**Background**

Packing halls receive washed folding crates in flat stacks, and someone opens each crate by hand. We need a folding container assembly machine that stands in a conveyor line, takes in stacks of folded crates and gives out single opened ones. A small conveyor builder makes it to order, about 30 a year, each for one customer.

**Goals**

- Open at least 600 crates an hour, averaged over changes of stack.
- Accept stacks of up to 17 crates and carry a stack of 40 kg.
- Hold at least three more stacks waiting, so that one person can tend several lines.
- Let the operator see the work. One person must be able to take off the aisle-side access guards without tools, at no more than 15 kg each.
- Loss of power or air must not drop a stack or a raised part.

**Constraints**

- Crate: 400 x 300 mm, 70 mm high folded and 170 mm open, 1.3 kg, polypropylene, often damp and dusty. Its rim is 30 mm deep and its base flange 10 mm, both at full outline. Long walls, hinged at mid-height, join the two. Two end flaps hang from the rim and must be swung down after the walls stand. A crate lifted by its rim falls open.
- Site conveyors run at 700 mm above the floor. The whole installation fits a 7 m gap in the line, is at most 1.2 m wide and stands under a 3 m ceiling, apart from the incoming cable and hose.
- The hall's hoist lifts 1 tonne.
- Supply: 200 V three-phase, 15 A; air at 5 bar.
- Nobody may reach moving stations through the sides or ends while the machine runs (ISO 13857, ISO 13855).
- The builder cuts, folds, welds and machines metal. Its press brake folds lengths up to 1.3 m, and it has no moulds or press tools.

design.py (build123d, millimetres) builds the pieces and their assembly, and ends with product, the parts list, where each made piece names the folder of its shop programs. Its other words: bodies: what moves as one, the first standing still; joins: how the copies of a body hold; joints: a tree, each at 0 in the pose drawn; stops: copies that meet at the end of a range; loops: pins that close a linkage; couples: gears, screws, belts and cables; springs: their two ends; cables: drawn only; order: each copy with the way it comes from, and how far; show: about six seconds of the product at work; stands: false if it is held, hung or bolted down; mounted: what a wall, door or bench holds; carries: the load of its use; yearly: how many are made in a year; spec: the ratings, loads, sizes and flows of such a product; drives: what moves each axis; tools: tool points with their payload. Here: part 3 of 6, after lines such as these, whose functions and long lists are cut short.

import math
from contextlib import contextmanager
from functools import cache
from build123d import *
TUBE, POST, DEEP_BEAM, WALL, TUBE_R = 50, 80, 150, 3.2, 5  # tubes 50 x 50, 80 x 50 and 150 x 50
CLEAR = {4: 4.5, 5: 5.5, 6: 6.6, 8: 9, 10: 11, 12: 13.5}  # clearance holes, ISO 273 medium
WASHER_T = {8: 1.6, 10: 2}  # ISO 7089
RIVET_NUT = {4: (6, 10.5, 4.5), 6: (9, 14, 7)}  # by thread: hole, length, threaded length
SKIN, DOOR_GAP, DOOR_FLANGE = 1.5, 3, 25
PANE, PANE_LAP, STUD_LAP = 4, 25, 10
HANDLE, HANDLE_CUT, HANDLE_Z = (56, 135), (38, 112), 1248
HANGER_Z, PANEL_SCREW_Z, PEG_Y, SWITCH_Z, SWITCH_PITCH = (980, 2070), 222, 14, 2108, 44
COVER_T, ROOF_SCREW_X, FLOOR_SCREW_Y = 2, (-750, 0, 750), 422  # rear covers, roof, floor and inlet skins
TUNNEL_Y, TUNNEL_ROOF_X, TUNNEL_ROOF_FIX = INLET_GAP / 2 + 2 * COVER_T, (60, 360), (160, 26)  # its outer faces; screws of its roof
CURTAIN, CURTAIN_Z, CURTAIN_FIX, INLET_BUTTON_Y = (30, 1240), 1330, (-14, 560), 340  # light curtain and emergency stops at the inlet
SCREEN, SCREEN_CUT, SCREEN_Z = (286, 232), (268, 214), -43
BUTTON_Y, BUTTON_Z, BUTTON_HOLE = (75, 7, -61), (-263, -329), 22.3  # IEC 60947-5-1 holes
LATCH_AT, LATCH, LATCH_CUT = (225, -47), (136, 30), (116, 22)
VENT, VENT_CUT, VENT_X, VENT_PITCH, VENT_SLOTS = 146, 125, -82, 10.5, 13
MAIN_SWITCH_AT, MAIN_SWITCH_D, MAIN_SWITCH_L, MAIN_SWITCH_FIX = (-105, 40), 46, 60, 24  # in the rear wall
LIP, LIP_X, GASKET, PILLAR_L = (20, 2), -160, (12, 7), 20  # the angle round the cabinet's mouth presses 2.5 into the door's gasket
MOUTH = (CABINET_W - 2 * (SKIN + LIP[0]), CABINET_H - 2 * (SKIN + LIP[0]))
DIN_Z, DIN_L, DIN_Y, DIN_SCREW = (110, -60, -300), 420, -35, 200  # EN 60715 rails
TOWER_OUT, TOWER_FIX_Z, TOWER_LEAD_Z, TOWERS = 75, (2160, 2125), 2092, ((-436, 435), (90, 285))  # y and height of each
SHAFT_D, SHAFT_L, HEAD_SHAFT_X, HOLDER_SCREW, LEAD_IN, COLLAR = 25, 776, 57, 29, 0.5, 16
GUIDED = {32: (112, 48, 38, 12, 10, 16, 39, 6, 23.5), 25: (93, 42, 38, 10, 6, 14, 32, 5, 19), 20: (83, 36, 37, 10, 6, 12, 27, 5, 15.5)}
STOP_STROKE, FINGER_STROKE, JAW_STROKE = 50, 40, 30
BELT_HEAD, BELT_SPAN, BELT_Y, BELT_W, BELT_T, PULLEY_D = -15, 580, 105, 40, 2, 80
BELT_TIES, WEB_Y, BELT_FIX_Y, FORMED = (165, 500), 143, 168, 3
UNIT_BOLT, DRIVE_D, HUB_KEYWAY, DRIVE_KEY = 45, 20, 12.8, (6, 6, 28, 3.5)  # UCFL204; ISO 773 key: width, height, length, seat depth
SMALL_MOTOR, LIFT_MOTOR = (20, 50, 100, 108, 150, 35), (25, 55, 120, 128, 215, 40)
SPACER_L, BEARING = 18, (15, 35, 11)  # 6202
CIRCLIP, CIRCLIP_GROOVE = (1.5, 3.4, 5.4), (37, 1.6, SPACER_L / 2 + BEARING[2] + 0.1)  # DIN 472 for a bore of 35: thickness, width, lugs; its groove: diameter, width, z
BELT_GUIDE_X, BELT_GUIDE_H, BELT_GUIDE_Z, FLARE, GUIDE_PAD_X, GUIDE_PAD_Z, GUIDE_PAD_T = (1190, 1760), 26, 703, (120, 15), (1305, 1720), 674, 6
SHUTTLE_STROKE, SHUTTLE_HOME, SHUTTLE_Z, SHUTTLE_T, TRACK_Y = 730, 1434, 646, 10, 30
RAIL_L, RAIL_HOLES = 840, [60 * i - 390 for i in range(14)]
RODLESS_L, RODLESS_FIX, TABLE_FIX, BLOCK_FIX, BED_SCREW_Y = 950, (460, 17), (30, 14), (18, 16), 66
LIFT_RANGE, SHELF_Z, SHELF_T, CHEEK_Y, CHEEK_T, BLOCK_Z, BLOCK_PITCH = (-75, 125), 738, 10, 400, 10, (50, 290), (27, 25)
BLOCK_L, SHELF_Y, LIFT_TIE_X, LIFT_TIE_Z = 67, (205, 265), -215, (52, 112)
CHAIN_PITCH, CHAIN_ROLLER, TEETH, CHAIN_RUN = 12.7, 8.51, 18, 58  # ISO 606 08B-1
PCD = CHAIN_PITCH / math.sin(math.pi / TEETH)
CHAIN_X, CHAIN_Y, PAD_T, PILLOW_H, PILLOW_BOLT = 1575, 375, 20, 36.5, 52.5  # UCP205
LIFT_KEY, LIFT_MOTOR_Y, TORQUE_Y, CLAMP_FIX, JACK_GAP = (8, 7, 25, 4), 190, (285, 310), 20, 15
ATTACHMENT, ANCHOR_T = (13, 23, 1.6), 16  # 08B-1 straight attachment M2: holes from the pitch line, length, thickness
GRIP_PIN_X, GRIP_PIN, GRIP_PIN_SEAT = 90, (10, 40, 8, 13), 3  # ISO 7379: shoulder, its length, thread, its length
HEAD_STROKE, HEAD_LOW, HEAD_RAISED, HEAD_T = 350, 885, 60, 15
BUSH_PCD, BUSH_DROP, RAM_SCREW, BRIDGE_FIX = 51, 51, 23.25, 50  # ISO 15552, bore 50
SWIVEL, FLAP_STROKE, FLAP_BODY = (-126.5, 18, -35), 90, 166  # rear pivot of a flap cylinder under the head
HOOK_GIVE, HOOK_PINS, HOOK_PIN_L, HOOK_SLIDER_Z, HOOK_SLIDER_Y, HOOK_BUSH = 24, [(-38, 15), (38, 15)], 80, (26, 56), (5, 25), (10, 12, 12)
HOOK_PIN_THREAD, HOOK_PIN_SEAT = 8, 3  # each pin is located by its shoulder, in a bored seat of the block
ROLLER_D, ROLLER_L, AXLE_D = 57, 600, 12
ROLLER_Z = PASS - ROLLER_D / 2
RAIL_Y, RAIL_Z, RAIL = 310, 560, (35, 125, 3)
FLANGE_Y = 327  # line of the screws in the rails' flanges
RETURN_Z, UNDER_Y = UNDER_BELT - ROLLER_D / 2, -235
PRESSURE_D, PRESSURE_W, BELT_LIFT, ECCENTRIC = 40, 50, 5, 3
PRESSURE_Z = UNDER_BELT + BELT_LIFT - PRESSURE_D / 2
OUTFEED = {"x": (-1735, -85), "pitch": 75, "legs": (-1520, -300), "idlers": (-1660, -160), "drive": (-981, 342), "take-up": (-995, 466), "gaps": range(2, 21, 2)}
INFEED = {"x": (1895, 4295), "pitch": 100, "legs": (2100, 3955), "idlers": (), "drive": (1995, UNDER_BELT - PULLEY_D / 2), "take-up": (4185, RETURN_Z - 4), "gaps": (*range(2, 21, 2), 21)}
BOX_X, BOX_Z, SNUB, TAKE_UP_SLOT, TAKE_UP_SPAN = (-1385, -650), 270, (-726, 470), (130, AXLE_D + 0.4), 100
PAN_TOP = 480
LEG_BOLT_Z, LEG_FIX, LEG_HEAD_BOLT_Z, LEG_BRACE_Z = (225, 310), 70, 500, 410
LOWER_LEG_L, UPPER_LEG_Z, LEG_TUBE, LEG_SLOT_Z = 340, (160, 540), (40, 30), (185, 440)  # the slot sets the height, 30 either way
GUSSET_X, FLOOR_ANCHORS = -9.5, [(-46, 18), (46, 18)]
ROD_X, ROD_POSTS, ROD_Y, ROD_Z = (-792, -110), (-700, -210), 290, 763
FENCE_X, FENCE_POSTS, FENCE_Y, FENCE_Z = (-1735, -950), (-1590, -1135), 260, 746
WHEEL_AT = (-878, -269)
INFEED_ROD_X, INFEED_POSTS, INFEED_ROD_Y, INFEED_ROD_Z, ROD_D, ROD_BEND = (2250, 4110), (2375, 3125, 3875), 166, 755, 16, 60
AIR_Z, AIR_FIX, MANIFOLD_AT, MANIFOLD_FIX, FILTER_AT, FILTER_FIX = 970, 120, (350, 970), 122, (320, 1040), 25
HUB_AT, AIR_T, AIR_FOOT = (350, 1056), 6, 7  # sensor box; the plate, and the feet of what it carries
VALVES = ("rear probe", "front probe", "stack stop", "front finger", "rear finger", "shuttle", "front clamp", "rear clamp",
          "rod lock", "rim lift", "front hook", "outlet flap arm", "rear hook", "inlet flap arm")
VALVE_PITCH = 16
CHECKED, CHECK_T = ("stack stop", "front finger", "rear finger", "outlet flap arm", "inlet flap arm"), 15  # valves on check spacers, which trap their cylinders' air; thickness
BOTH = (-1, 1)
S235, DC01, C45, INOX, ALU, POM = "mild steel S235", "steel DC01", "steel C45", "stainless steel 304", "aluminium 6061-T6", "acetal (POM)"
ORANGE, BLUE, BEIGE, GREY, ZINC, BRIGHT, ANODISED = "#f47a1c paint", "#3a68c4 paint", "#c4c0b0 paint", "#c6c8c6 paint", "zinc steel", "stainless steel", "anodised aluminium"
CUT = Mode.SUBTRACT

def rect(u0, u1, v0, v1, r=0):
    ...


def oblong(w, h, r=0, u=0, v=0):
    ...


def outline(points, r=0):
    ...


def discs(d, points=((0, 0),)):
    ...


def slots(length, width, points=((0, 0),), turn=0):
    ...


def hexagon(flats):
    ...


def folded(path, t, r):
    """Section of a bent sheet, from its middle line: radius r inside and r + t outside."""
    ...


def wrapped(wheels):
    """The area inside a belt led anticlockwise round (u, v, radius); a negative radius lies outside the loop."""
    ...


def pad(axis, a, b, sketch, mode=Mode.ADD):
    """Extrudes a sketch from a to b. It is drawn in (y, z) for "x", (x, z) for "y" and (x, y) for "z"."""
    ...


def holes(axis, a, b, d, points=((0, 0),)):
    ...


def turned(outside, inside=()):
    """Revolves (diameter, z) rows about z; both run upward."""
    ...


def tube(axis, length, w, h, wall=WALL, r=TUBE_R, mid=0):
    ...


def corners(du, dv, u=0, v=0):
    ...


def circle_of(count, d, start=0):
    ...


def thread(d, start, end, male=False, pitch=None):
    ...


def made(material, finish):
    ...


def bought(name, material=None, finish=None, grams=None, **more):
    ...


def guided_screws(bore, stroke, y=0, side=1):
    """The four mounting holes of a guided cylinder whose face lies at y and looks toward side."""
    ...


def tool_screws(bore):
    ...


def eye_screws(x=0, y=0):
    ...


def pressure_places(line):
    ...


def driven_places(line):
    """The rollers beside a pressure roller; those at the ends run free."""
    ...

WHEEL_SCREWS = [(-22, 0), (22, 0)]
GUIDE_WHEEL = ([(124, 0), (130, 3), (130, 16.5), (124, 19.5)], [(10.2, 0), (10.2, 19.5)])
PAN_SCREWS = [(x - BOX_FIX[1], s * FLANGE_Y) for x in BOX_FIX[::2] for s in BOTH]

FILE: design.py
@made(DC01, GREY)
def make_box_pan():  # floor and ends of the drive box
    x, top, half = (BOX_X[1] - BOX_X[0] - SKIN) / 2, PAN_TOP - BOX_Z, RAIL_Y + RAIL[0] - 3
    with BuildPart() as p:
        pad("y", 1 - RAIL_Y, RAIL_Y - 1, folded([(-x, top), (-x, -SKIN / 2), (x, -SKIN / 2), (x, top)], SKIN, SKIN))
        pad("z", -SKIN, 0, rect(10 - x, x - 10, -half, half, 3))
        holes("z", -SKIN, 0, CLEAR[6], PAN_SCREWS)
    return p.part


@made(S235, GREY)
def make_take_up_lug():
    with BuildPart() as p:
        pad("x", -3, 3, oblong(26, 32))
        holes("x", -3, 3, CLEAR[10])
    return p.part


@made(S235, ZINC)
def make_take_up_block():
    with BuildPart() as p:
        pad("z", -28, 13, oblong(30, 25))
        holes("x", -15, 15, 10)
        holes("y", -13, 13, AXLE_D + 0.2, [(0, -14)])
    return p.part


@made(S235, GREY)
def make_leg_head():
    with BuildPart() as p:
        pad("x", -100, 100, folded([(1.5, -115), (1.5, -1.5), (35, -1.5)], FORMED, FORMED))
        for s in BOTH:
            pad("y", 0, FORMED, outline([(s * 100, -50), (s * 100, -115), (s * 30, -115)]), CUT)
        holes("y", 0, FORMED, CLEAR[10], [(0, LEG_HEAD_BOLT_Z - RAIL_Z)])
        pad("y", 0, FORMED, slots(18, 9, [(s * 24, LEG_HEAD_BOLT_Z - RAIL_Z) for s in BOTH]), CUT)
        holes("z", -FORMED, 0, CLEAR[6], [(s * LEG_FIX, RAIL_Y + RAIL[0] - FLANGE_Y) for s in BOTH])
    return p.part


@made(S235, GREY)
def make_upper_leg():
    with BuildPart() as p:
        tube("z", UPPER_LEG_Z[1] - UPPER_LEG_Z[0], *LEG_TUBE, mid=sum(UPPER_LEG_Z) / 2)
        pad("y", -TUBE, TUBE, slots(LEG_SLOT_Z[1] - LEG_SLOT_Z[0], CLEAR[10], [(0, sum(LEG_SLOT_Z) / 2)], 90), CUT)
        holes("y", -TUBE, TUBE, CLEAR[10], [(0, LEG_HEAD_BOLT_Z)])
    return p.part


@made(S235, GREY)
def make_lower_leg():
    with BuildPart() as p:
        pad("z", 6, LOWER_LEG_L, rect(-24, 24, 0, 35))
        pad("z", 6, LOWER_LEG_L, rect(-21, 21, FORMED, 35), CUT)
        holes("y", 0, FORMED, CLEAR[10], [(0, z) for z in LEG_BOLT_Z])
    return p.part


@made(S235, GREY)
def make_leg_foot():
    with BuildPart() as p:
        pad("z", 0, 6, rect(-65, 65, -8, 44, 4))
        holes("z", 0, 6, CLEAR[12], FLOOR_ANCHORS)
    return p.part


@made(S235, GREY)
def make_leg_brace():
    with BuildPart() as p:
        tube("y", 2 * (RAIL_Y + 2), 30, 30, 2, 3)
    return p.part


@made(S235, GREY)
def make_leg_gusset():
    with BuildPart() as p:
        pad("x", -2, 2, outline([(5, 0), (55, 0), (55, -8), (8, -40), (0, -40), (0, -5)]))
    return p.part


@made(INOX, BRIGHT)
def make_guide_rod():
    with BuildPart() as p:
        pad("x", 0, ROD_X[1] - ROD_X[0], discs(ROD_D))
    return p.part


@made(INOX, BRIGHT)
def make_infeed_rod():  # a pair keeps the stacks within 8 of the middle; the flared end takes them over from the line
    length = INFEED_ROD_X[1] - INFEED_ROD_X[0]
    with BuildPart() as p:
        with BuildLine() as path:
            Line((0, 0), (length, 0))
            bend = JernArc((length, 0), (1, 0), ROD_BEND, FLARE[1])
            PolarLine(bend @ 1, *FLARE)
        with BuildSketch(Plane.YZ):
            Circle(ROD_D / 2)
        sweep(path=path.line)
    return p.part


@made(INOX, BRIGHT)
def make_guide_fence():
    with BuildPart() as p:
        pad("x", 0, FENCE_X[1] - FENCE_X[0], rect(-15, 0, -28, 28))
        pad("x", 0, FENCE_X[1] - FENCE_X[0], rect(-15, -2, -26, 26), CUT)
    return p.part


def guide_post(reach, z, t):
    top = z - RAIL_Z - RAIL[1] + 7
    with BuildPart() as p:
        pad("x", -t / 2, t / 2, outline([(-8, 0), (8, 0), (8, top - 14), (reach, top - 14), (reach, top), (-4, top), (-8, top - 4)]))
        holes("z", 0, 13, 6)
    return p.part


@made(INOX, BRIGHT)
def make_rod_post():
    return guide_post(FLANGE_Y - ROD_Y - ROD_D / 2, ROD_Z, 12)


@made(INOX, BRIGHT)
def make_infeed_post():
    return guide_post(FLANGE_Y - INFEED_ROD_Y - ROD_D / 2, INFEED_ROD_Z, 12)


@made(S235, BLUE)
def make_tunnel_stay():
    return guide_post(FLANGE_Y - TUNNEL_Y, INFEED_ROD_Z, 12)


@made(INOX, BRIGHT)
def make_fence_post():
    return guide_post(FLANGE_Y - FENCE_Y - 2, FENCE_Z + 10, 20)


@made(S235, ZINC)
def make_wheel_pad():
    with BuildPart() as p:
        pad("x", -32, 32, rect(-15, 15, 0, 20))
        holes("z", 0, 20, CLEAR[6], WHEEL_SCREWS)
    return p.part


@made(S235, ZINC)
def make_wheel_arm():
    reach = WHEEL_AT[1] + FLANGE_Y
    with BuildPart() as p:
        pad("z", 0, 8, rect(-32, 32, -15, reach + 18, 4))
        with Locations(*[(x, y, 8) for x, y in WHEEL_SCREWS]):
            CounterSinkHole(CLEAR[6] / 2, 6.8, counter_sink_angle=90)
        holes("z", 0, 8, 8, [(0, reach)])
    return p.part


@made(POM, "white plastic")
def make_guide_wheel():
    with BuildPart() as p:
        turned(*GUIDE_WHEEL)
    return p.part


# ================================================================ bought: fasteners
SCREW_KINDS = {"Cap screw": "ISO4762", "Button screw": "ISO7380", "Bolt": "ISO4017", "Sunk screw": "ISO10642", "Set screw": "ISO4026"}
CAP_HEAD = {4: (7, 3), 5: (8.5, 4), 6: (10, 5), 8: (13, 6), 12: (18, 10)}  # diameter, key
BUTTON_HEAD = {4: (7.6, 2.2, 2.5), 5: (9.5, 2.75, 3), 6: (10.5, 3.3, 4)}  # diameter, height, key
HEX_HEAD = {6: (10, 4), 8: (13, 5.3), 10: (16, 6.4), 12: (18, 7.5)}  # flats, height


@cache
def make_screw(kind, d, length):
    with BuildPart() as p:
        turned([(d - 1.2, -length), (d, 0.6 - length), (d, 0)])
        if kind == "Cap screw":
            turned([(CAP_HEAD[d][0], 0), (CAP_HEAD[d][0], 0.9 * d), (0.9 * CAP_HEAD[d][0], d)])
            pad("z", 0.45 * d, d, hexagon(CAP_HEAD[d][1]), CUT)
        elif kind == "Button screw":
            head, high, key = BUTTON_HEAD[d]
            turned([(head, 0), (head, 0.15 * high), (0.8 * head, 0.65 * high), (0.5 * head, high)])
            pad("z", 0.35 * high, high, hexagon(key), CUT)
        elif kind == "Bolt":
            pad("z", 0, HEX_HEAD[d][1], hexagon(HEX_HEAD[d][0]))
        elif kind == "Sunk screw":
            turned([(d, -0.62 * d), (2.24 * d, 0)])
            pad("z", -2.2, 0, hexagon(4), CUT)
        else:
            pad("z", -2, 0, hexagon(d / 2), CUT)
    return p.part


def nut(d, flats, height):
    with BuildPart() as p:
        pad("z", 0, height, hexagon(flats))
        holes("z", 0, height, d)
    return p.part


def ring(*rows, bore=0):
    with BuildPart() as p:
        turned(rows, [(bore, rows[0][1]), (bore, rows[-1][1])])
    return p.part


def along_z(d, z0, z1, male=False, pitch=None):
    return [thread(d, (0, 0, z0), (0, 0, z1), male, pitch)]


@bought("ISO4032 M10")
def make_nut():
    return nut(10, 16, 8.4)


@bought("ISO4032 M8")
def make_jack_nut():
    return nut(8, 13, 6.8)


@bought("ISO7089 M10")
def make_leg_washer():
    return ring((20, 0), (20, WASHER_T[10]), bore=10.5)


@bought("ISO7089 M8")
def make_axle_washer():
    return ring((16, 0), (16, WASHER_T[8]), bore=8.4)


@bought("large washer ISO 7093 6.4 x 18 x 1.6", "steel", ZINC, 2.8)
def make_holder_washer():
    return ring((18, 0), (18, 1.6), bore=6.4)


@bought("hexagon pillar M8 x 20, male and female", "steel", ZINC, 23, threads=along_z(8, 0, -12, True) + along_z(8, PILLAR_L, PILLAR_L - 14))
def make_backplate_pillar():
    with BuildPart() as p:
        turned([(6.8, -12), (8, -11.4), (8, 0)])
        pad("z", 0, PILLAR_L, hexagon(13))
        holes("z", PILLAR_L - 14, PILLAR_L, 8)
    return p.part


@bought("ISO7040 M10")
def make_lock_nut():
    with BuildPart() as p:
        pad("z", 0, 8.4, hexagon(16))
        turned([(15, 8.4), (15, 10.3), (12.8, 11.4)])
        holes("z", 0, 11.4, 10)
    return p.part


@bought("self-locking flange nut DIN 6926 M5", "steel", ZINC, 2.2, threads=along_z(5, 0, 7.1))
def make_flange_nut():
    return washer_nut(5, 8, 7.1, rim=1.9)


@bought("ISO4032 M12")
def make_idler_nut():
    return nut(12, 18, 10.8)


@bought("ISO4032 M16")
def make_foot_nut():
    return nut(16, 24, 14.8)


@bought("wedge anchor M12 x 90 with nut and washer", "steel", ZINC)
def make_floor_anchor():  # what stands above the floor
    with BuildPart() as p:
        turned([(12, 0), (12, 6), (24, 6), (24, 8.5), (12, 8.5), (12, 27), (10, 28)])
        pad("z", 8.5, 19, hexagon(18))
    return p.part


@bought("ISO4035 M16x1.5")
def make_ram_nut():
    return nut(16, 24, 8)


@bought("ISO4035 M10x1.25")
def make_rod_nut():
    return nut(10, 16, 5)

def washer_nut(d, flats, height, rim=1.5):
    with BuildPart() as p:
        pad("z", 0, 1, discs(flats + 2 * rim))
        pad("z", 1, height, hexagon(flats))
        holes("z", 0, height, d)
    return p.part


@bought("nut M4 with captive toothed lock washer", "steel", ZINC, 1.3, threads=along_z(4, 0, 4.6))
def make_small_washer_nut():
    return washer_nut(4, 7, 4.6)


@bought("nut M5 with captive toothed lock washer", "steel", ZINC, 1.8, threads=along_z(5, 0, 5))
def make_earth_washer_nut():
    return washer_nut(5, 8, 5)


@bought("nut M6 with captive toothed lock washer", "steel", ZINC, 3.3, threads=along_z(6, 0, 6.4))
def make_washer_nut():
    return washer_nut(6, 10, 6.4)


@bought("nut M8 with captive toothed lock washer", "steel", ZINC, 7, threads=along_z(8, 0, 8))
def make_stud_nut():
    return washer_nut(8, 13, 8)


def rivet_nut(d):
    hole, length, threaded = RIVET_NUT[d]
    with BuildPart() as p:
        turned([(hole - 0.8, -length), (hole, 0.4 - length), (hole, -1), (hole + 1.8, -0.1), (hole + 1.8, 0)],
               [(d, -length), (d, threaded - length), (1.2 * d, threaded - length), (1.2 * d, 0)])
    return p.part


def rivet_thread(d):
    return along_z(d, RIVET_NUT[d][2] - RIVET_NUT[d][1], -RIVET_NUT[d][1])


@bought("blind rivet nut M6, countersunk, knurled, sheet 1.5-4.5", "steel", ZINC, 3.6, threads=rivet_thread(6))
def make_rivet_nut():
    return rivet_nut(6)


@bought("blind rivet nut M4, countersunk, knurled, sheet 1.5-3.5", "steel", ZINC, 1.1, threads=rivet_thread(4))
def make_small_rivet_nut():
    return rivet_nut(4)


@bought("STUD M5x10", finish=BLUE)
def make_hanger_stud():
    return ring((5, 0), (5, 9.4), (3.8, 10))


@bought("STUD M4x12", finish=BLUE)
def make_pane_stud():  # pressed in flush before the door is coated
    return ring((4, 0), (4, 11.5), (3.1, 12))


@bought("STUD M5x12", finish=BEIGE)
def make_earth_stud():
    return ring((5, 0), (5, 11.4), (3.9, 12))


def shoulder_screw(d, length, m, tip):  # the shoulder seats on z = 0
    head, high, key = {6: (10, 3, 3), 8: (13, 5.5, 4), 10: (16, 7, 5)}[d]
    with BuildPart() as p:
        turned([(m - 1, -tip), (m, 0.5 - tip), (m, 0), (d - 0.03, 0), (d - 0.03, length), (head, length), (head, length + high)])
        pad("z", length + 0.4 * high, length + high, hexagon(key), CUT)
    return p.part


@bought("shoulder screw 6 x 2 M5, low socket head", "steel", ZINC, 3, threads=along_z(5, 0, -6, True))
def make_hinge_pin():
    return shoulder_screw(6, 2.2, 5, 6)


@bought("shoulder screw ISO 7379 8 x 16 M6", "steel", "blackened steel", 13, threads=along_z(6, 0, -11, True))
def make_pivot_screw():
    return shoulder_screw(8, 16, 6, 11)


@bought("shoulder screw 10 x 16 M8, short thread", "steel", "blackened steel", 22, threads=along_z(8, 0, -8, True))
def make_crank_screw():
    return shoulder_screw(10, 16, 8, 8)


@bought("shoulder screw 10 x 20 M8, short thread", "steel", ZINC, 25, threads=along_z(8, 0, -8, True))
def make_wheel_screw():
    return shoulder_screw(10, 20, 8, 8)


@bought("shoulder screw 10 x 30 M8, short thread", "steel", "blackened steel", 31, threads=along_z(8, 0, -8, True))
def make_roller_screw():
    return shoulder_screw(10, 30, 8, 8)


@bought("shoulder screw ISO 7379 10 x 80 M8", "steel", "ground steel", 63, threads=along_z(HOOK_PIN_THREAD, 0, -13, True))
def make_hook_pin():
    return shoulder_screw(HOOK_BUSH[0], HOOK_PIN_L, HOOK_PIN_THREAD, 13)


@bought("shoulder screw ISO 7379 10 x 40 M8", "steel", "ground steel", 38, threads=along_z(GRIP_PIN[2], 0, -GRIP_PIN[3], True))
def make_pad_pin():
    return shoulder_screw(*GRIP_PIN)


@bought("wrapped dry bush ISO 3547 10 x 12 x 12, PTFE-lined", "bronze", "bronze", 3)
def make_hook_bush():
    bore, d, length = HOOK_BUSH
    return ring((d - 0.6, 0), (d, 0.6), (d, length - 0.6), (d - 0.6, length), bore=bore + 0.04)


def parallel_key(key):
    with BuildPart() as p:
        pad("z", 0, key[1], slots(key[2], key[0], turn=90))
    return p.part


@bought("parallel key ISO 773 A 6 x 6 x 28", C45, "steel", 7.5)
def make_drive_key():
    return parallel_key(DRIVE_KEY)


@bought("parallel key ISO 773 A 8 x 7 x 25", C45, "steel", 10)
def make_lift_key():
    return parallel_key(LIFT_KEY)


@bought("eye bolt M12, grade 8, 1000 kg along its axis, zinc-plated", "steel", ZINC, 163, threads=along_z(12, -20.5, 0, True))
def make_eye_bolt():  # the machine is lifted with a spreader frame, on upright slings; two eyes carry it
    with BuildPart() as p:
        turned([(12, -20.5), (12, 0), (30, 0), (30, 5), (20, 10)])
        with Locations(Location((0, 0, 28), (90, 0, 0))):
            Torus(21, 6)
    return p.part


@bought("steel levelling foot M16 x 100, base 80 with two anchor holes, 800 kg", "steel", ZINC, 520, threads=along_z(16, 35, 135, True))
def make_levelling_foot():
    with BuildPart() as p:
        turned([(80, 0), (80, 5), (46, 6), (30, 16), (16, 26), (16, 135)])
        pad("z", 26, 35, hexagon(24))
        holes("z", 0, 6, CLEAR[8], [(s * 32, 0) for s in BOTH])
    return p.part


def grommet(hole, bore, grip):
    return ring((hole, -grip - 3), (hole + 1.2, -grip), (hole, -grip), (hole, 0), (hole + 6, 0), (hole + 4, 2), bore=bore)


@bought("snap-in grommet for a 60 mm hole", "rubber", "black rubber", 10)
def make_cabinet_grommet():
    return grommet(60, 54, 2 * SKIN)


@bought("snap-in grommet for a 25 mm hole", "rubber", "black rubber", 4)
def make_inlet_grommet():
    return grommet(25, 18, COVER_T)


GLAND = "nylon cable gland M20 x 1.5 with locknut, grips 7 to 13 mm"


@bought(GLAND, "PA6", "light grey plastic", 13, threads=along_z(20, 0, -8, True, 1.5))
def make_cable_gland():
    with BuildPart() as p:
        turned([(18.6, -8), (20, -7.3), (20, 0), (25, 0), (25, 1), (21.2, 1), (21.2, 17), (24, 17), (24, 20), (21, 24.5), (15, 27)])
        pad("z", 1, 6.5, hexagon(25))
        pad("z", 7.5, 17.3, hexagon(25))
        holes("z", -8, 27, 12.2)
    return p.part


@bought(GLAND, "PA6", "light grey plastic", 2, threads=along_z(20, 0, 6, pitch=1.5))
def make_gland_locknut():
    return nut(20, 26, 6)


@bought("snap-in grommet for a 14 mm hole", "rubber", "black rubber", 1.3)
def make_post_grommet():
    return grommet(14, 9, WALL)


@bought("ring terminal 2.5 mm2", "copper", "tin", 1.5)
def make_earth_lug():
    with BuildPart() as p:
        pad("z", 0, 1, discs(11))
        pad("z", 0, 1, rect(0, 12, -2.5, 2.5))
        pad("z", 0, 4, rect(10, 18, -2.5, 2.5))
        holes("z", 0, 1, 5.7)
    return p.part


# ================================================================ bought: bearings, guides and drives
@bought("BEARING 6202")
def make_bearing_inner_ring():
    return ring((21.4, 0), (21.4, BEARING[2]), bore=BEARING[0])


@bought("BEARING 6202")
def make_bearing_outer_ring():
    return ring((34, 0), (BEARING[1], 0.5), (BEARING[1], BEARING[2] - 0.5), (34, BEARING[2]), bore=21.5)


@bought("bore circlip DIN 472 35 x 1.5, groove 37 x 1.6", "spring steel", "blackened steel", 3.3, flexible=True)
def make_bore_circlip():
    (t, width, lug), d = CIRCLIP, CIRCLIP_GROOVE[0]
    eyes = [(x, s * y) for x, y in circle_of(1, d - lug - 0.2, 23) for s in BOTH]
    with BuildPart() as p:
        turned(*[[(size, 0), (size, t)] for size in (d, d - 2 * width)])
        pad("z", 0, t, rect(0, d, *[y for _, y in eyes]), CUT)
        pad("z", 0, t, discs(lug, eyes))
        holes("z", 0, t, 2.5, eyes)
    return p.part


def insert_ring(bore, rim, z0, z1):
    with BuildPart() as p:
        turned([(rim, z0), (rim, z1)], [(bore, z0), (bore, z1)])
        holes("x", 0, rim, 6, [(0, z1 - 4)])
    return p.part


UCFL, UCP = "oval flanged bearing unit UCFL204, shaft 20", "pillow block bearing unit UCP205, shaft 25"


@bought(UCFL, "cast iron", "dark grey paint", 390)
def make_flange_bearing():
    with BuildPart() as p:
        pad("z", 0, 12, wrapped([(UNIT_BOLT, 0, 11.5), (0, 0, 30), (-UNIT_BOLT, 0, 11.5), (0, 0, 30)]))
        turned([(57, 12), (54, 25.5)])
        holes("z", 0, 26, 28.3)
        holes("z", 0, 12, 12, [(s * UNIT_BOLT, 0) for s in BOTH])
    return p.part


@bought(UCFL, "steel", "steel", 72, threads=[thread(6, (14.1, 0, 29.3), (10, 0, 29.3))])
def make_flange_bearing_ring():
    return insert_ring(DRIVE_D, 28.2, 2.3, 33.3)


@bought(UCP, "cast iron", "dark grey paint", 715)
def make_pillow_block():  # about its bore, the foot toward +y
    with BuildPart() as p:
        pad("y", PILLOW_H - 15, PILLOW_H, oblong(140, 38, 11))
        pad("z", -13.5, 13.5, discs(69))
        pad("z", -13.5, 13.5, outline([(-34, 0), (34, 0), (38, 25), (-38, 25)]))
        holes("z", -19, 19, 33.8)
        pad("y", PILLOW_H - 9, PILLOW_H, oblong(70, 24), CUT)
        pad("y", 0, PILLOW_H, slots(18, 13, [(s * PILLOW_BOLT, 0) for s in BOTH]), CUT)
    return p.part


@bought(UCP, "steel", "steel", 86, threads=[thread(6, (16.85, 0, 18), (12.5, 0, 18))])
def make_pillow_block_ring():
    return insert_ring(SHAFT_D, 33.7, -14.3, 22)


@bought("flanged self-aligning linear ball bush 25 x 40 x 59, 980 N", "bearing steel", "ground steel", 340)
def make_head_bush():
    with BuildPart() as p:
        turned([(39, -BUSH_DROP), (40, 0.5 - BUSH_DROP), (40, 0), (62, 0), (62, 8)], [(25.04, -BUSH_DROP), (25.04, 8)])
        holes("z", 0, 8, CLEAR[5], circle_of(4, BUSH_PCD, 45))
        holes("z", 3, 8, 9, circle_of(4, BUSH_PCD, 45))
    return p.part


@bought("guide block with sealed self-aligning linear ball bush 25, 76 x 67 x 51.5, M8 at 54 x 50, 980 N", "aluminium", "aluminium", 600, threads=[thread(8, (x, 26, z), (x, 8, z)) for x, z in corners(*BLOCK_PITCH)])
def make_lift_bush():  # about its shaft, the seat toward +y
    with BuildPart() as p:
        pad("z", -BLOCK_L / 2, BLOCK_L / 2, outline([(38, 26), (-38, 26), (-38, -16), (-18, -16), (-14, -25.5), (14, -25.5), (18, -16), (38, -16)]))
        holes("z", -BLOCK_L, BLOCK_L, 25.04)
        holes("y", 8, 26, 8, corners(*BLOCK_PITCH))
    return p.part


@bought("urethane buffer sleeve 25 x 40 x 65", "rubber", "#c9a24a rubber", 57)
def make_lift_buffer():
    return ring((40, 0), (40, 65), bore=25.4)


@bought("set collar 25 x 40 x 16, tapped M6", "steel", "blackened steel", 95, threads=[thread(6, (20, 0, COLLAR / 2), (SHAFT_D / 2, 0, COLLAR / 2))])
def make_stop_collar():
    with BuildPart() as p:
        turned([(39, 0), (40, 0.5), (40, COLLAR - 0.5), (39, COLLAR)], [(25.04, 0), (25.04, COLLAR)])
        holes("x", 0, 20, 6, [(0, COLLAR / 2)])
    return p.part


LINEAR = "profile rail and carriage 20, 840 long, 17.8 kN"


def rail_section(play):
    half = [(10 + play, -play), (10 + play, 8), (7.3 + play, 10), (7.3 + play, 12), (10 + play, 14), (10 + play, 17.5 + play)]
    return outline(half + [(-y, z) for y, z in half[::-1]])


@bought(LINEAR, "bearing steel", "ground steel", 1860)
def make_profile_rail():
    with BuildPart() as p:
        pad("x", -RAIL_L / 2, RAIL_L / 2, rail_section(0))
        holes("z", 0, 9, 5.8, [(x, 0) for x in RAIL_HOLES])
        holes("z", 9, 18, 9.5, [(x, 0) for x in RAIL_HOLES])
    return p.part


@bought(LINEAR, "bearing steel", "ground steel", 300, threads=[thread(5, (x, y, 30), (x, y, 22)) for x, y in corners(*BLOCK_FIX)])
def make_rail_carriage():
    with BuildPart() as p:
        pad("z", 4.6, 30, oblong(50.5, 44))
        pad("z", 4.6, 28.5, oblong(77.5, 42.6))
        pad("x", -40, 40, rail_section(0.1), CUT)
        holes("z", 22, 30, 5, corners(*BLOCK_FIX))
    return p.part


def gearmotor(sizes):
    """A right-angle gearmotor about its hollow shaft (y); the motor hangs below, its terminal box toward +x."""
    bore, half, width, d, length, screw = sizes
    neck = -half - 45
    with BuildPart() as p:
        pad("y", -width / 2, width / 2, oblong(2 * half, 2 * half, 14))
        turned([(d - 16, neck - length), (d, neck - length + 8), (d, neck - length + 45), (d - 5, neck - length + 45), (d - 5, neck - 10), (d, neck - 10), (d, neck), (d - 26, neck + 6), (d - 40, -half + 1)])
        pad("x", d / 2 - 12, d / 2 + 26, oblong(60, 70, 6, 0, neck - 50))
        holes("y", -width, width, bore + 15.2)
        for s in BOTH:
            holes("y", s * width / 2, s * (width / 2 - 16), 8, corners(screw, screw))
    return p.part


def gearmotor_threads(sizes):
    return [thread(8, (x, s * sizes[2] / 2, z), (x, s * (sizes[2] / 2 - 16), z)) for s in BOTH for x, z in corners(sizes[5], sizes[5])]


def hollow_shaft(sizes, key):
    bore, half = sizes[0], sizes[2] / 2 - 1
    with BuildPart() as p:
        pad("y", -half, half + 13, discs(bore + 15))
        holes("y", -half, half + 13, bore)
        pad("y", -half, half + 13, rect(-key[0] / 2, key[0] / 2, 0, bore / 2 + key[1] - key[3] + 0.3), CUT)
        holes("x", 0, bore, 6, [(half + 7, 0)])
    return p.part


def hub_thread(sizes):
    return [thread(6, (sizes[0] / 2 + 7.5, sizes[2] / 2 + 6, 0), (sizes[0] / 2, sizes[2] / 2 + 6, 0))]


CONVEYOR_MOTOR = "hollow-shaft hypoid gear motor 200 V three-phase 200 W, 15:1, 15 N m"
INFEED_MOTOR = "hollow-shaft hypoid gear motor 200 V three-phase 200 W, 20:1, 20 N m"
BRAKE_MOTOR = "hollow-shaft hypoid gear motor 200 V three-phase 400 W, 25:1, 48 N m, with spring-applied brake"


@bought(CONVEYOR_MOTOR, "aluminium", "#a9abb0 paint", 6500, threads=gearmotor_threads(SMALL_MOTOR))
def make_conveyor_motor():
    return gearmotor(SMALL_MOTOR)


@bought(CONVEYOR_MOTOR, "steel", "steel", 540, threads=hub_thread(SMALL_MOTOR))
def make_conveyor_motor_output():
    return hollow_shaft(SMALL_MOTOR, DRIVE_KEY)


@bought(INFEED_MOTOR, "aluminium", "#a9abb0 paint", 6500, threads=gearmotor_threads(SMALL_MOTOR))
def make_infeed_motor():  # slower than the inlet belts, so that these pull a gap for the stack stop
    return gearmotor(SMALL_MOTOR)


@bought(INFEED_MOTOR, "steel", "steel", 540, threads=hub_thread(SMALL_MOTOR))
def make_infeed_motor_output():
    return hollow_shaft(SMALL_MOTOR, DRIVE_KEY)


@bought(BRAKE_MOTOR, "aluminium", "#a9abb0 paint", 12000, threads=gearmotor_threads(LIFT_MOTOR))
def make_lift_motor():
    return gearmotor(LIFT_MOTOR)


@bought(BRAKE_MOTOR, "steel", "steel", 750, threads=hub_thread(LIFT_MOTOR))
def make_lift_motor_output():
    return hollow_shaft(LIFT_MOTOR, LIFT_KEY)


def chain_wheel():
    gap = wrapped([(PCD / 2, 0, 0.51 * CHAIN_ROLLER), (PCD / 2 + 8, 0, 7.4)])
    pad("y", -3.6, 3.6, discs(PCD + 5))
    pad("y", -3.6, 3.6, Sketch([gap.face().rotate(Axis.Z, 360 * i / TEETH) for i in range(0, TEETH, 2)]), CUT)
    pad("y", -3.6, 3.6, Sketch([gap.face().rotate(Axis.Z, 360 * i / TEETH) for i in range(1, TEETH, 2)]), CUT)


@bought("sprocket 08B-1, 18 teeth, bore 25, keyway 8", C45, "steel", 500, threads=[thread(6, (28, 15, 0), (12.5, 15, 0))])
def make_sprocket():
    with BuildPart() as p:
        chain_wheel()
        pad("y", 3.6, 24.4, discs(56))
        holes("y", -4, 25, SHAFT_D)
        pad("y", -4, 25, rect(-4, 4, 0, 15.8), CUT)
        holes("x", 0, 28, 6, [(15, 0)])
    return p.part


IDLER = "idler sprocket 08B-1, 18 teeth, with ball bearing, bore 12"
CHAIN = f"roller chain 08B-1, {2 * CHAIN_RUN + TEETH} pitches, with a connecting link and two outer links with straight attachment M2"


@bought(IDLER, C45, "steel", 200)
def make_idler_sprocket():
    with BuildPart() as p:
        chain_wheel()
        pad("y", -5, 5, discs(44))
        holes("y", -5, 5, 21.1)
    return p.part


@bought(IDLER, "steel", "steel", 25)
def make_idler_ring():
    return ring((21, -7), (21, 7), bore=12.1)


@bought(CHAIN, "steel", "grey steel", 1190)
def make_lift_chain():
    span = CHAIN_RUN * CHAIN_PITCH
    wrap = circle_of(TEETH, PCD)[1:TEETH // 2]
    rollers = [(s * PCD / 2, i * CHAIN_PITCH) for s in BOTH for i in range(CHAIN_RUN + 1)] + [(x, -z) for x, z in wrap] + [(x, span + z) for x, z in wrap]
    with BuildPart() as p:
        pad("y", -7.3, 7.3, slots(span + PCD + 11.8, PCD + 11.8, [(0, span / 2)], 90))
        pad("y", -7.3, 7.3, slots(span + PCD - 11.8, PCD - 11.8, [(0, span / 2)], 90), CUT)
        pad("y", -3.9, 3.9, rect(-PCD, PCD, -PCD, span + PCD), CUT)
        pad("y", -3.9, 3.9, discs(CHAIN_ROLLER, rollers))
    return p.part


@bought(CHAIN, "steel", "grey steel", 8)
def make_chain_attachment():
    reach, length, t = ATTACHMENT
    with BuildPart() as p:
        pad("y", 0, t, rect(-7, reach + 6, -length / 2, length / 2, 4))
        pad("y", -1, 0, discs(4.5, [(reach, s * CHAIN_PITCH / 2) for s in BOTH]))
        holes("y", 0, t, CLEAR[4], [(0, s * CHAIN_PITCH / 2) for s in BOTH])
    return p.part


def flat_belt(wheels):
    """It is closed in place by its lacing pin, and bought about 0.4% shorter than this path."""
    with BuildPart() as p:
        pad("y", -BELT_W / 2, BELT_W / 2, wrapped([(x, z, r + BELT_T * (r > 0)) for x, z, r in wheels]))
        pad("y", -BELT_W / 2, BELT_W / 2, wrapped([(x, z, r - BELT_T * (r < 0)) for x, z, r in wheels]), CUT)
    return p.part


def line_belt(line, before, after=()):
    """From the drive pulley over the rollers before the driving run, along that run toward the outlet, and over those after it."""
    x0, z0 = line["drive"]
    top = sorted([(x, ROLLER_Z, -ROLLER_D) for x in driven_places(line)] + [(x, PRESSURE_Z, PRESSURE_D) for x in pressure_places(line)], reverse=True)
    return flat_belt([(0, 0, PULLEY_D / 2), *[(x - x0, z - z0, d / 2) for x, z, d in (*before, *top, *after)]])


@bought("flat conveyor belt 40 x 2, pin-laced, 1412 long", "rubber", "#1f5a3c rubber", 135)
def make_carrying_belt():
    return flat_belt([(0, 0, PULLEY_D / 2), (BELT_SPAN, 0, PULLEY_D / 2)])


@bought("flat driving belt 40 x 2, pin-laced, 3496 long", "rubber", "#c8b040 rubber", 340)
def make_outfeed_belt():
    far, near = [(x, RETURN_Z, ROLLER_D) for x in OUTFEED["idlers"]]
    return line_belt(OUTFEED, [(*SNUB, -ROLLER_D), near], [far, (*OUTFEED["take-up"], -ROLLER_D)])


@bought("flat driving belt 40 x 2, pin-laced, 4590 long", "rubber", "#c8b040 rubber", 440)
def make_infeed_belt():
    return line_belt(INFEED, [(*INFEED["take-up"], ROLLER_D)])


ROLLER = "conveyor roller 57 x 600, galvanised, with two ball bearings and a sprung 12 mm axle"


@bought(ROLLER, "steel", ZINC, 1450)
def make_roller():
    half, bore = ROLLER_L / 2, ROLLER_D - 3
    with BuildPart() as p:
        turned([(34, -half - 3), (36, -half), (ROLLER_D - 5, -half), (ROLLER_D, 2.5 - half), (ROLLER_D, half - 2.5), (ROLLER_D - 5, half), (36, half), (34, half + 3)],
               [(12.2, -half - 3), (12.2, 6 - half), (bore, 6 - half), (bore, half - 6), (12.2, half - 6), (12.2, half + 3)])
    return p.part


@bought(ROLLER, "steel", "blackened steel", 580)
def make_roller_axle():
    end = [(AXLE_D, ROLLER_L / 2 + 3.2), (17, ROLLER_L / 2 + 3.2), (17, RAIL_Y - 0.2), (AXLE_D, RAIL_Y - 0.2), (AXLE_D, RAIL_Y + 13), (AXLE_D - 2, RAIL_Y + 14)]
    return ring(*[(d, -z) for d, z in end[::-1]], *end)


PRESSER = "belt pressure roller 40 x 50 with two ball bearings, on an eccentric stud M8 that sets it 3 either way"


@bought(PRESSER, "steel", ZINC, 190)
def make_pressure_roller():
    half = PRESSURE_W / 2
    return ring((PRESSURE_D - 2, -half), (PRESSURE_D, 1 - half), (PRESSURE_D, half - 1), (PRESSURE_D - 2, half), bore=AXLE_D + 0.2)


STUD_SEAT = -RAIL_Y - UNDER_Y


@bought(PRESSER, "steel", ZINC, 170, threads=[thread(8, (ECCENTRIC, 0, STUD_SEAT), (ECCENTRIC, 0, STUD_SEAT - 16), True)])
def make_pressure_stud():
    half = PRESSURE_W / 2 + 0.2
    with BuildPart() as p:
        turned([(AXLE_D, -half), (AXLE_D, half), (17, half), (17, half + 2)])
        pad("z", STUD_SEAT, -half, hexagon(19))
        pad("z", STUD_SEAT - 16, STUD_SEAT, discs(8, [(ECCENTRIC, 0)]))
    return p.part


# ================================================================ bought: pneumatics
def guided_ports(bore, stroke):
    """Mouths of the two push-in speed controllers."""
    return [(0, y, GUIDED[bore][1] + 12) for _, y in guided_screws(bore, stroke)[:2]]


def guided_leads(bore, stroke):
    """Where its two hoses and its switch lead end."""
    a, b = guided_ports(bore, stroke)
    return [a, b, (0, (a[1] + b[1]) / 2, GUIDED[bore][1])]


def guided_body(bore, stroke):
    """It lies on z = 0 and pushes toward +y; its tool face is on y = 0."""
    width, thick, length, plate, gap, rod, rod_x, screw, _ = GUIDED[bore]
    front, back = -plate - gap, -plate - gap - length - stroke
    with BuildPart() as p:
        pad("y", back, front, rect(-width / 2, width / 2, 0, thick, 3))
        pad("z", thick, thick + 12, discs(11, [(x, y) for x, y, _ in guided_ports(bore, stroke)]))
        holes("y", back + 10, back + 22.2 + stroke, bore, [(0, thick / 2)])
        holes("y", back + 10, front, bore / 2 + 0.1, [(0, thick / 2)])
        holes("y", back, front, rod + 0.1, [(s * rod_x, thick / 2) for s in BOTH])
        holes("z", 0, thick, CLEAR[screw], guided_screws(bore, stroke))
    return p.part


def guided_slide(bore, stroke):
    width, thick, length, plate, gap, rod, rod_x, _, _ = GUIDED[bore]
    back = -plate - gap - length - stroke
    with BuildPart() as p:
        pad("y", -plate, 0, rect(1 - width / 2, width / 2 - 1, 2, thick - 2, 3))
        pad("y", back, -plate, discs(rod, [(s * rod_x, thick / 2) for s in BOTH]))
        pad("y", back + 12, -plate, discs(bore / 2, [(0, thick / 2)]))
        pad("y", back + 10.1, back + 22.1, discs(bore - 0.1, [(0, thick / 2)]))
        holes("y", -plate, 0, 6, tool_screws(bore))
    return p.part


def guided(bore, stroke, grams, moving=False):
    name = f"guided air cylinder {bore} x {stroke} with two magnetic switches, {round(math.pi * bore ** 2 / 8)} N at 5 bar"
    taps = [thread(6, (x, 0, z), (x, -GUIDED[bore][3], z)) for x, z in tool_screws(bore)]
    return bought(name, "steel", "chrome", grams, threads=taps) if moving else bought(name, "aluminium", ANODISED, grams)


@guided(32, STOP_STROKE, 1100)
def make_stop_cylinder():
    return guided_body(32, STOP_STROKE)


@guided(32, STOP_STROKE, 900, True)
def make_stop_slide():
    return guided_slide(32, STOP_STROKE)


@guided(32, FINGER_STROKE, 980)
def make_finger_cylinder():
    return guided_body(32, FINGER_STROKE)


@guided(32, FINGER_STROKE, 860, True)
def make_finger_slide():
    return guided_slide(32, FINGER_STROKE)


@guided(25, JAW_STROKE, 640)
def make_clamp_cylinder():
    return guided_body(25, JAW_STROKE)


@guided(25, JAW_STROKE, 510, True)
def make_clamp_slide():
    return guided_slide(25, JAW_STROKE)


@guided(20, JAW_STROKE, 480)
def make_small_cylinder():
    return guided_body(20, JAW_STROKE)


@guided(20, JAW_STROKE, 360, True)
def make_small_slide():
    return guided_slide(20, JAW_STROKE)


RODLESS = "rodless air cylinder 25 x 730 with floating table, end shock absorbers and three magnetic switches, 245 N at 5 bar"


@bought(RODLESS, "aluminium", ANODISED, 3600)
def make_shuttle_cylinder():
    half = RODLESS_L / 2
    with BuildPart() as p:
        pad("x", -half, half, rect(-24, 24, 0, 40, 3))
        for s in BOTH:
            pad("x", s * half, s * (half - 30), rect(-25, 25, 0, 42, 2))
            pad("x", s * (half - 22), s * (SHUTTLE_STROKE / 2 + 55), discs(12, [(0, 45)]))  # shock absorber
        holes("x", 54.9 - half, half - 54.9, 25, [(0, 20)])
        pad("x", 70 - half, half - 70, rect(-4.1, 4.1, 20, 40), CUT)
        holes("z", 0, 42, CLEAR[5], corners(*RODLESS_FIX))
    return p.part


@bought(RODLESS, "aluminium", ANODISED, 380, threads=[thread(5, (x, y, 54), (x, y, 42)) for x, y in corners(*TABLE_FIX)])
def make_shuttle_table():
    with BuildPart() as p:
        pad("z", 40.5, 54, oblong(110, 46, 3))
        pad("z", 20, 41, oblong(70, 8))
        pad("x", -55, 55, discs(24.8, [(0, 20)]))
        holes("z", 42, 54, 5, corners(*TABLE_FIX))
    return p.part


RAM = "ISO 15552 air cylinder 50 x 350 with rod lock and three magnetic switches, 980 N at 5 bar"
RAM_CAP, RAM_LOCK = 33, 60
RAM_L = 106 + RAM_LOCK + HEAD_STROKE
RAM_PORTS = (RAM_LOCK / 2, RAM_LOCK + RAM_CAP / 2, RAM_L - RAM_CAP / 2)


@bought(RAM, "aluminium", ANODISED, 3000, threads=[thread(8, (x, y, 0), (x, y, 16)) for x, y in corners(RAM_SCREW, RAM_SCREW)])
def make_rim_cylinder():  # its rod points down
    with BuildPart() as p:
        pad("z", 0, RAM_L, oblong(60, 60, 8))
        pad("z", 0, RAM_LOCK + RAM_CAP, oblong(65, 65, 6))
        pad("z", RAM_L - RAM_CAP, RAM_L, oblong(65, 65, 6))
        pad("z", -26.8, 0, discs(40))
        pad("y", 32.5, 46, discs(15, [(0, z) for z in RAM_PORTS]))
        holes("z", RAM_LOCK + RAM_CAP, RAM_L - RAM_CAP, 50)
        holes("z", -27, RAM_L / 2, 20.2)
        holes("z", 0, 16, 8, corners(RAM_SCREW, RAM_SCREW))
    return p.part


@bought(RAM, C45, "chrome", 1500, threads=along_z(16, -37, -69, True, 1.5))
def make_rim_cylinder_rod():
    top = RAM_L - RAM_CAP - 0.1
    return ring((14, -69), (16, -68), (16, -37), (20, -37), (20, top - 39.8), (49.8, top - 39.8), (49.8, top))


@bought("floating joint M16 x 1.5", "steel", "blackened steel", 650, threads=along_z(16, 75, 48, pitch=1.5) + along_z(16, 0, -20, True, 1.5))
def make_floating_joint():
    with BuildPart() as p:
        turned([(14, -20), (16, -19), (16, 0), (24, 0), (24, 10), (45, 10), (45, 45), (24, 48)])
        pad("z", 0, 8, hexagon(27))
        pad("z", 46, 75, hexagon(27))
        holes("z", 48, 75, 16)
    return p.part


SWINGER = "round air cylinder 25 x 90 with rear pivot and magnetic switches, 245 N at 5 bar"
FLAP_PORTS = (20.5, FLAP_BODY - 8.5)


@bought(SWINGER, "aluminium", "aluminium", 205)
def make_flap_cylinder():  # about its rear pivot (y), the rod toward +z
    with BuildPart() as p:
        turned([(30, 12), (30, 29), (26.5, 29), (26.5, FLAP_BODY - 17), (30, FLAP_BODY - 17), (30, FLAP_BODY), (22, FLAP_BODY), (22, FLAP_BODY + 22)])
        pad("y", -7.9, 7.9, slots(36, 22, [(0, 7)], 90))
        pad("y", 13, 26, discs(11, [(0, z) for z in FLAP_PORTS]))
        holes("y", -8, 8, 8.02)
        holes("z", 29, FLAP_BODY - 17, 25)
        holes("z", 29, FLAP_BODY + 22, 10.2)
    return p.part


@bought(SWINGER, "steel", "chrome", 180, threads=along_z(10, FLAP_BODY + 28, FLAP_BODY + 50, True, 1.25))
def make_flap_cylinder_rod():
    piston = FLAP_BODY - 17.1 - FLAP_STROKE
    return ring((24.8, 29.1), (24.8, piston), (10, piston), (10, FLAP_BODY + 50))


@bought("female rod eye M10 x 1.25, bore 10, lined", "steel", ZINC, 72, threads=along_z(10, -43, -23, pitch=1.25))
def make_rod_eye():
    with BuildPart() as p:
        pad("y", -5.25, 5.25, discs(26))
        pad("y", -7.8, 7.8, discs(14))
        turned([(15, -43), (15, -16), (10, -10)])
        holes("y", -8, 8, 10.02)
        holes("z", -43, -23, 10)
    return p.part


def valve_port(valve, k):
    return (VALVE_PITCH * (VALVES.index(valve) - (len(VALVES) - 1) / 2), 25 * k - 37)


@bought("valve manifold, 12 double-solenoid valves 5/2, five of them on pilot-operated double check spacers with hand release, one 5/3, one 3/2, 24 V 1 W, one multipole plug", "aluminium", "#d8d8d0 plastic", 2500)
def make_valve_manifold():
    with BuildPart() as p:
        pad("y", -AIR_FOOT, 0, oblong(2 * MANIFOLD_FIX + 16, 100, 3))
        pad("y", -35, 0, oblong(VALVE_PITCH * len(VALVES) + 4, 100))
        for valve in VALVES:
            pad("y", -58 - CHECK_T * (valve in CHECKED), -35, oblong(VALVE_PITCH - 1, 48, 2, valve_port(valve, 0)[0], 24))
        pad("y", -43, -35, discs(12, [valve_port(valve, k) for valve in VALVES for k in (0, 1)]))
        holes("y", -AIR_FOOT, 0, CLEAR[5], [(s * MANIFOLD_FIX, 0) for s in BOTH])
    return p.part


HUB_PORTS = [(valve_port(valve, 0)[0], z) for z in (-9, 9) for valve in VALVES]


@bought("sensor distribution box 24 V, 28 keyed four-pole M8 sockets with two signals each", "PA6", "black plastic", 320)
def make_sensor_box():
    with BuildPart() as p:
        pad("y", -AIR_FOOT, 0, oblong(2 * MANIFOLD_FIX + 16, 40, 3))
        pad("y", -28, 0, oblong(VALVE_PITCH * len(VALVES) + 4, 40, 3))
        pad("y", -43, -28, discs(10, HUB_PORTS))
        holes("y", -AIR_FOOT, 0, CLEAR[5], [(s * MANIFOLD_FIX, 0) for s in BOTH])
    return p.part


@bought("air service unit Rc 3/8: lockable valve, filter-regulator with gauge, 24 V soft-start and dump valve, pressure switch", "aluminium", "#d8d8d0 paint", 1400)
def make_air_unit():
    with BuildPart() as p:
        pad("y", -AIR_FOOT, 0, rect(-35, 35, -70, 10, 3))
        pad("x", -75, 75, rect(-60, -6, -70, -20, 4))
        pad("z", -160, -70, discs(44, [(0, -33)]))
        pad("z", -20, 15, discs(32, [(x, -36) for x in (-55, 0, 55)]))
        pad("y", -76, -60, discs(40, [(0, -45)]))
        holes("y", -AIR_FOOT, 0, CLEAR[5], [(s * FILTER_FIX, 0) for s in BOTH])
    return p.part


# ================================================================ bought: controls and fittings
@bought("recessed pull 56 x 135, snap-in, satin chrome", "ABS", "#c9cbcd plastic", 32)
def make_handle():
    w, h = HANDLE_CUT[0] - 0.4, HANDLE_CUT[1] - 0.4
    with BuildPart() as p:
        pad("y", -3, 0, oblong(*HANDLE, 3))
        chamfer(p.edges().group_by(Axis.Y)[0], 1.2)
        pad("y", 0, 20, oblong(w, h, 12))
        for s in BOTH:
            pad("z", -20, 20, outline([(s * w / 2, SKIN + 0.1), (s * (w / 2 + 0.7), SKIN + 0.1), (s * w / 2, 8)]))
        pad("y", -3, 18, oblong(w - 4, h - 4, 10), CUT)
    return p.part


@bought("coded magnetic safety switch 24 V, two channels, makes at 8 mm", "ABS", "black plastic", 45)
def make_door_switch():
    with BuildPart() as p:
        pad("z", -4, 0, oblong(SWITCH_PITCH + 10, 20, 3))
        pad("z", -52, -4, oblong(30, 20, 2))
        holes("z", -4, 0, CLEAR[4], [(s * SWITCH_PITCH / 2, 0) for s in BOTH])
    return p.part


@bought("coded actuator magnet for a guard door", "ABS", "black plastic", 30)
def make_door_magnet():
    with BuildPart() as p:
        pad("y", 0, PANE, oblong(SWITCH_PITCH + 14, 20, 3))
        pad("y", PANE, 22, oblong(24, 20, 2))
        holes("y", 0, PANE, 5.8, [(s * SWITCH_PITCH / 2, 0) for s in BOTH])
    return p.part


@bought("photoelectric sensor 24 V, diffuse, with foot bracket", "ABS", "black plastic", 22)
def make_photo_sensor():  # it looks toward -y
    with BuildPart() as p:
        pad("z", 0, 2, rect(-15, 15, -16, 7, 2))
        pad("z", 2, 42, rect(-10, 10, -16, -6, 1))
        pad("y", -17, -16, discs(8, [(0, 34)]))
        holes("z", 0, 2, CLEAR[4], eye_screws())
    return p.part


def light_curtain():  # it stands on y = 0 and looks toward -y, past the tunnel's edge
    (size, length), (x, z) = CURTAIN, CURTAIN_FIX
    with BuildPart() as p:
        pad("z", -length / 2, length / 2, rect(0, size, 0, size, 3))
        pad("y", 0, 1, oblong(14, length - 40, 2, size / 2), CUT)
        for s in BOTH:
            pad("y", 0, FORMED, rect(x - 10, 5, s * z - 15, s * z + 15, 2))
        holes("y", 0, FORMED, CLEAR[6], [(x, s * z) for s in BOTH])
    return p.part


@bought("safety light curtain emitter, type 4, 14 mm resolution, 1200 high, 24 V 3 W", "aluminium", "#e8c020 paint", 1500)
def make_curtain_emitter():
    return light_curtain()


@bought("safety light curtain receiver, type 4, 14 mm resolution, 1200 high, two channels, with partial muting, 24 V 4 W", "aluminium", "#e8c020 paint", 1500)
def make_curtain_receiver():
    return light_curtain()


@bought("snap-in filter louvre 146 x 146 with mat, IP54, for a 125 x 125 cut-out", "ABS", "#b9b6aa plastic", 120)
def make_louvre():  # on z = 0, its slats along x
    neck = VENT_CUT / 2 - 0.2
    with BuildPart() as p:
        pad("z", 0, 5, oblong(VENT, VENT, 4))
        chamfer(p.edges().group_by(Axis.Z)[-1], 1.5)
        pad("z", -14, 0, oblong(2 * neck, 2 * neck, 3))
        for s in BOTH:
            pad("y", -20, 20, outline([(s * neck, -SKIN - 0.1), (s * (neck + 0.7), -SKIN - 0.1), (s * neck, -8)]))
        pad("z", -14, 2, oblong(2 * neck - 4, 2 * neck - 4, 1), CUT)
        pad("z", 1, 5, slots(VENT - 14, 5, [(0, (i - VENT_SLOTS // 2) * VENT_PITCH) for i in range(VENT_SLOTS)]), CUT)
        pad("z", -14, -11, oblong(2 * neck - 4, 2 * neck - 4, 1))  # the mat
    return p.part


@bought("self-adhesive EPDM foam gasket strip 12 x 7", "foam", "black rubber", 35)
def make_door_gasket():
    (w, h), (width, t) = [size + LIP[1] for size in MOUTH], GASKET
    with BuildPart() as p:
        pad("x", 0, t, oblong(w + width, h + width))
        pad("x", 0, t, oblong(w - width, h - width), CUT)
    return p.part


@bought("main switch-disconnector, 3 poles, 200 V 25 A, red handle for a padlock", "PA6", "#d8342c plastic", 190)
def make_main_switch():  # on z = 0
    with BuildPart() as p:
        pad("z", 0, FORMED, oblong(2 * MAIN_SWITCH_FIX + 16, 2 * MAIN_SWITCH_FIX + 16, 5))
        turned([(MAIN_SWITCH_D, -MAIN_SWITCH_L), (MAIN_SWITCH_D, 0), (52, 0), (50, 16)])
        pad("z", 16, 34, oblong(50, 12, 4))
        holes("y", -6, 6, 8, [(14, 25)])
        holes("z", 0, FORMED, CLEAR[4], corners(MAIN_SWITCH_FIX, MAIN_SWITCH_FIX))
    return p.part


PROXIMITY = "inductive proximity sensor M12 x 1, 24 V, range 4 mm, with two nuts"


@bought(PROXIMITY, "brass", "nickel", 4, threads=along_z(12, 0, 4, pitch=1))
def make_sensor_nut():
    return nut(12, 16, 4)


@bought(PROXIMITY, "brass", "nickel", 30, threads=along_z(12, 0, -17, True, 1))
def make_proximity_switch():
    with BuildPart() as p:
        pad("z", -17, 22, discs(12))
        pad("z", 0, 4, hexagon(16))
    return p.part


def tower_pole(height):
    base = height - 130
    return ring((18, -14), (18, 0), (40, 0), (40, 8), (30, 12), (30, 26), (18, 26), (18, base - 14), (30, base - 14), (32, base), (56, base + 4), (56, base + 38), bore=13)


TOWER = "signal tower 24 V 3 W, red and green, with buzzer and pole"

@bought(TOWER, "aluminium", "#dcdcd8 paint", 330, threads=along_z(18, 0, -14, True, 1))
def make_tall_tower():
    return tower_pole(TOWERS[0][1])


@bought(TOWER, "aluminium", "#dcdcd8 paint", 280, threads=along_z(18, 0, -14, True, 1))
def make_short_tower():
    return tower_pole(TOWERS[1][1])


@bought(TOWER, "PC", "#5fd6a0 plastic", 45)
def make_green_lamp():
    return ring((56, 0), (56, 42), bore=40)


@bought(TOWER, "PC", "#d8262c plastic", 45)
def make_red_lamp():
    return ring((56, 0), (56, 42), bore=40)


@bought(TOWER, "ABS", "#dcdcd8 plastic", 18)
def make_tower_cap():
    return ring((56, 0), (56, 5), (48, 8))


@bought(TOWER, "steel", ZINC, 12, threads=along_z(18, 0, 6, pitch=1))
def make_tower_nut():
    return nut(18, 24, 6)


HMI = "touch panel 10.4 inch, 24 V 15 W"


@bought(HMI, "ABS", "#9a9c9e plastic", 2000)
def make_touch_panel():
    with BuildPart() as p:
        pad("x", -6, 0, oblong(*SCREEN, 4))
        pad("x", 0, 46, oblong(SCREEN_CUT[0] - 1, SCREEN_CUT[1] - 1, 3))
        pad("x", -6, -3, oblong(244, 182, 1, 0, 3), CUT)
    return p.part


@bought(HMI, "glass", "#62666e plastic", 160)
def make_touch_screen():
    with BuildPart() as p:
        pad("x", -4.5, -3, oblong(241, 179, 1, 0, 3))
    return p.part


@bought("panel mounting clip frame 268 x 214", "steel", ZINC, 180)
def make_touch_panel_clamp():
    with BuildPart() as p:
        pad("x", SKIN, SKIN + 3, oblong(*SCREEN, 4))
        pad("x", SKIN, SKIN + 3, oblong(SCREEN_CUT[0] - 1, SCREEN_CUT[1] - 1, 3), CUT)
    return p.part


def operator(*head):
    """A 22 mm panel unit on z = 0: contact body behind, bezel and head in front."""
    turned([(21, -46), (21, -14), (22, -14), (22, 0), (29.5, 0), (29.5, 9), (27, 11), *head])


BARREL = along_z(22, 0, -14, True, 1.5)


def push_button():
    with BuildPart() as p:
        operator((23, 11), (23, 14), (20, 15))
    return p.part


@bought("push button 22 mm, green, 1 NO, 24 V", "PA6", "#12804a plastic", 35, threads=BARREL)
def make_start_button():
    return push_button()


@bought("push button 22 mm, black, 1 NO, 24 V", "PA6", "black plastic", 35, threads=BARREL)
def make_reset_button():
    return push_button()


@bought("push button 22 mm, red, 1 NC, 24 V", "PA6", "#d8342c plastic", 35, threads=BARREL)
def make_stop_button():
    return push_button()


@bought("key switch 22 mm, 2 positions, 24 V", "PA6", "black plastic", 50, threads=BARREL)
def make_key_switch():
    with BuildPart() as p:
        operator((21, 11), (20, 18))
        pad("y", -1, 1, slots(28, 18, [(0, 28)], 90))
    return p.part


@bought("selector switch 22 mm, 2 positions, 24 V", "PA6", "black plastic", 40, threads=BARREL)
def make_selector_switch():
    with BuildPart() as p:
        operator((23, 11), (23, 14))
        pad("z", 14, 27, oblong(25, 7, 3))
    return p.part


@bought("emergency stop button 22 mm, 40 mm head, 2 NC, 24 V", "PA6", "#e0342a plastic", 56, threads=BARREL)
def make_emergency_stop():
    with BuildPart() as p:
        operator((22, 11), (22, 20), (40, 22), (40, 32), (34, 37), (16, 39))
    return p.part


@bought("yellow backing disc 60 mm", "ABS", "#f0c814 plastic", 2.5)
def make_backing_disc():
    return ring((60, 0), (60, 1), bore=BUTTON_HOLE)


@bought("fixing ring nut M22 x 1.5", "PA6", "grey plastic", 2, threads=along_z(22, 0, 6, pitch=1.5))
def make_button_ring():
    return ring((29, 0), (29, 6), bore=22)


LOCK = "flush swing-handle cam latch 136 x 30 with detent and rear clamp"


@bought(LOCK, "PA6", "black plastic", 90)
def make_latch():
    with BuildPart() as p:
        pad("x", -7, 0, slots(*LATCH, turn=90))
        chamfer(p.edges().group_by(Axis.X)[0], 2)
        pad("x", -10, -7, slots(84, 18, [(0, 16)], 90))
        pad("x", -9, -7, discs(14, [(0, -44)]))
        pad("x", 0, 20, slots(LATCH_CUT[0] - 0.4, LATCH_CUT[1] - 0.4, turn=90))
        holes("x", 0, 20, 10.1)
    return p.part


@bought(LOCK, "steel", ZINC, 25)
def make_latch_clamp():
    with BuildPart() as p:
        pad("x", SKIN, SKIN + 2, slots(*LATCH, turn=90))
        pad("x", SKIN, SKIN + 2, slots(LATCH_CUT[0] - 0.4, LATCH_CUT[1] - 0.4, turn=90), CUT)
    return p.part


KEEPER_X = 26  # behind the door's face


@bought(LOCK, "steel", ZINC, 45)
def make_latch_cam():  # its bevelled tongue draws the door 3 onto the gasket
    face = KEEPER_X + FORMED
    with BuildPart() as p:
        loft([slots(36 + width, width, [(18, 0)]).moved(Plane.YZ.offset(x).location) for x, width in ((face, 6), (face + 3, 18))])
        pad("x", face + 3, face + 5, slots(54, 18, [(18, 0)]))
        pad("x", 0.1, face + 3, discs(10))
    return p.part


@bought("mounting rail EN 60715 35 x 7.5, 420 long", "steel", ZINC, 150)
def make_mounting_rail():
    half = [(0, 13.5), (-6.5, 13.5), (-6.5, 17.5), (-7.5, 17.5), (-7.5, 12.5), (-1, 12.5)]
    with BuildPart() as p:
        pad("y", -DIN_L / 2, DIN_L / 2, outline(half + [(x, -z) for x, z in half[::-1]]))
        holes("x", -1, 0, CLEAR[4], [(s * DIN_SCREW, 0) for s in BOTH])
    return p.part
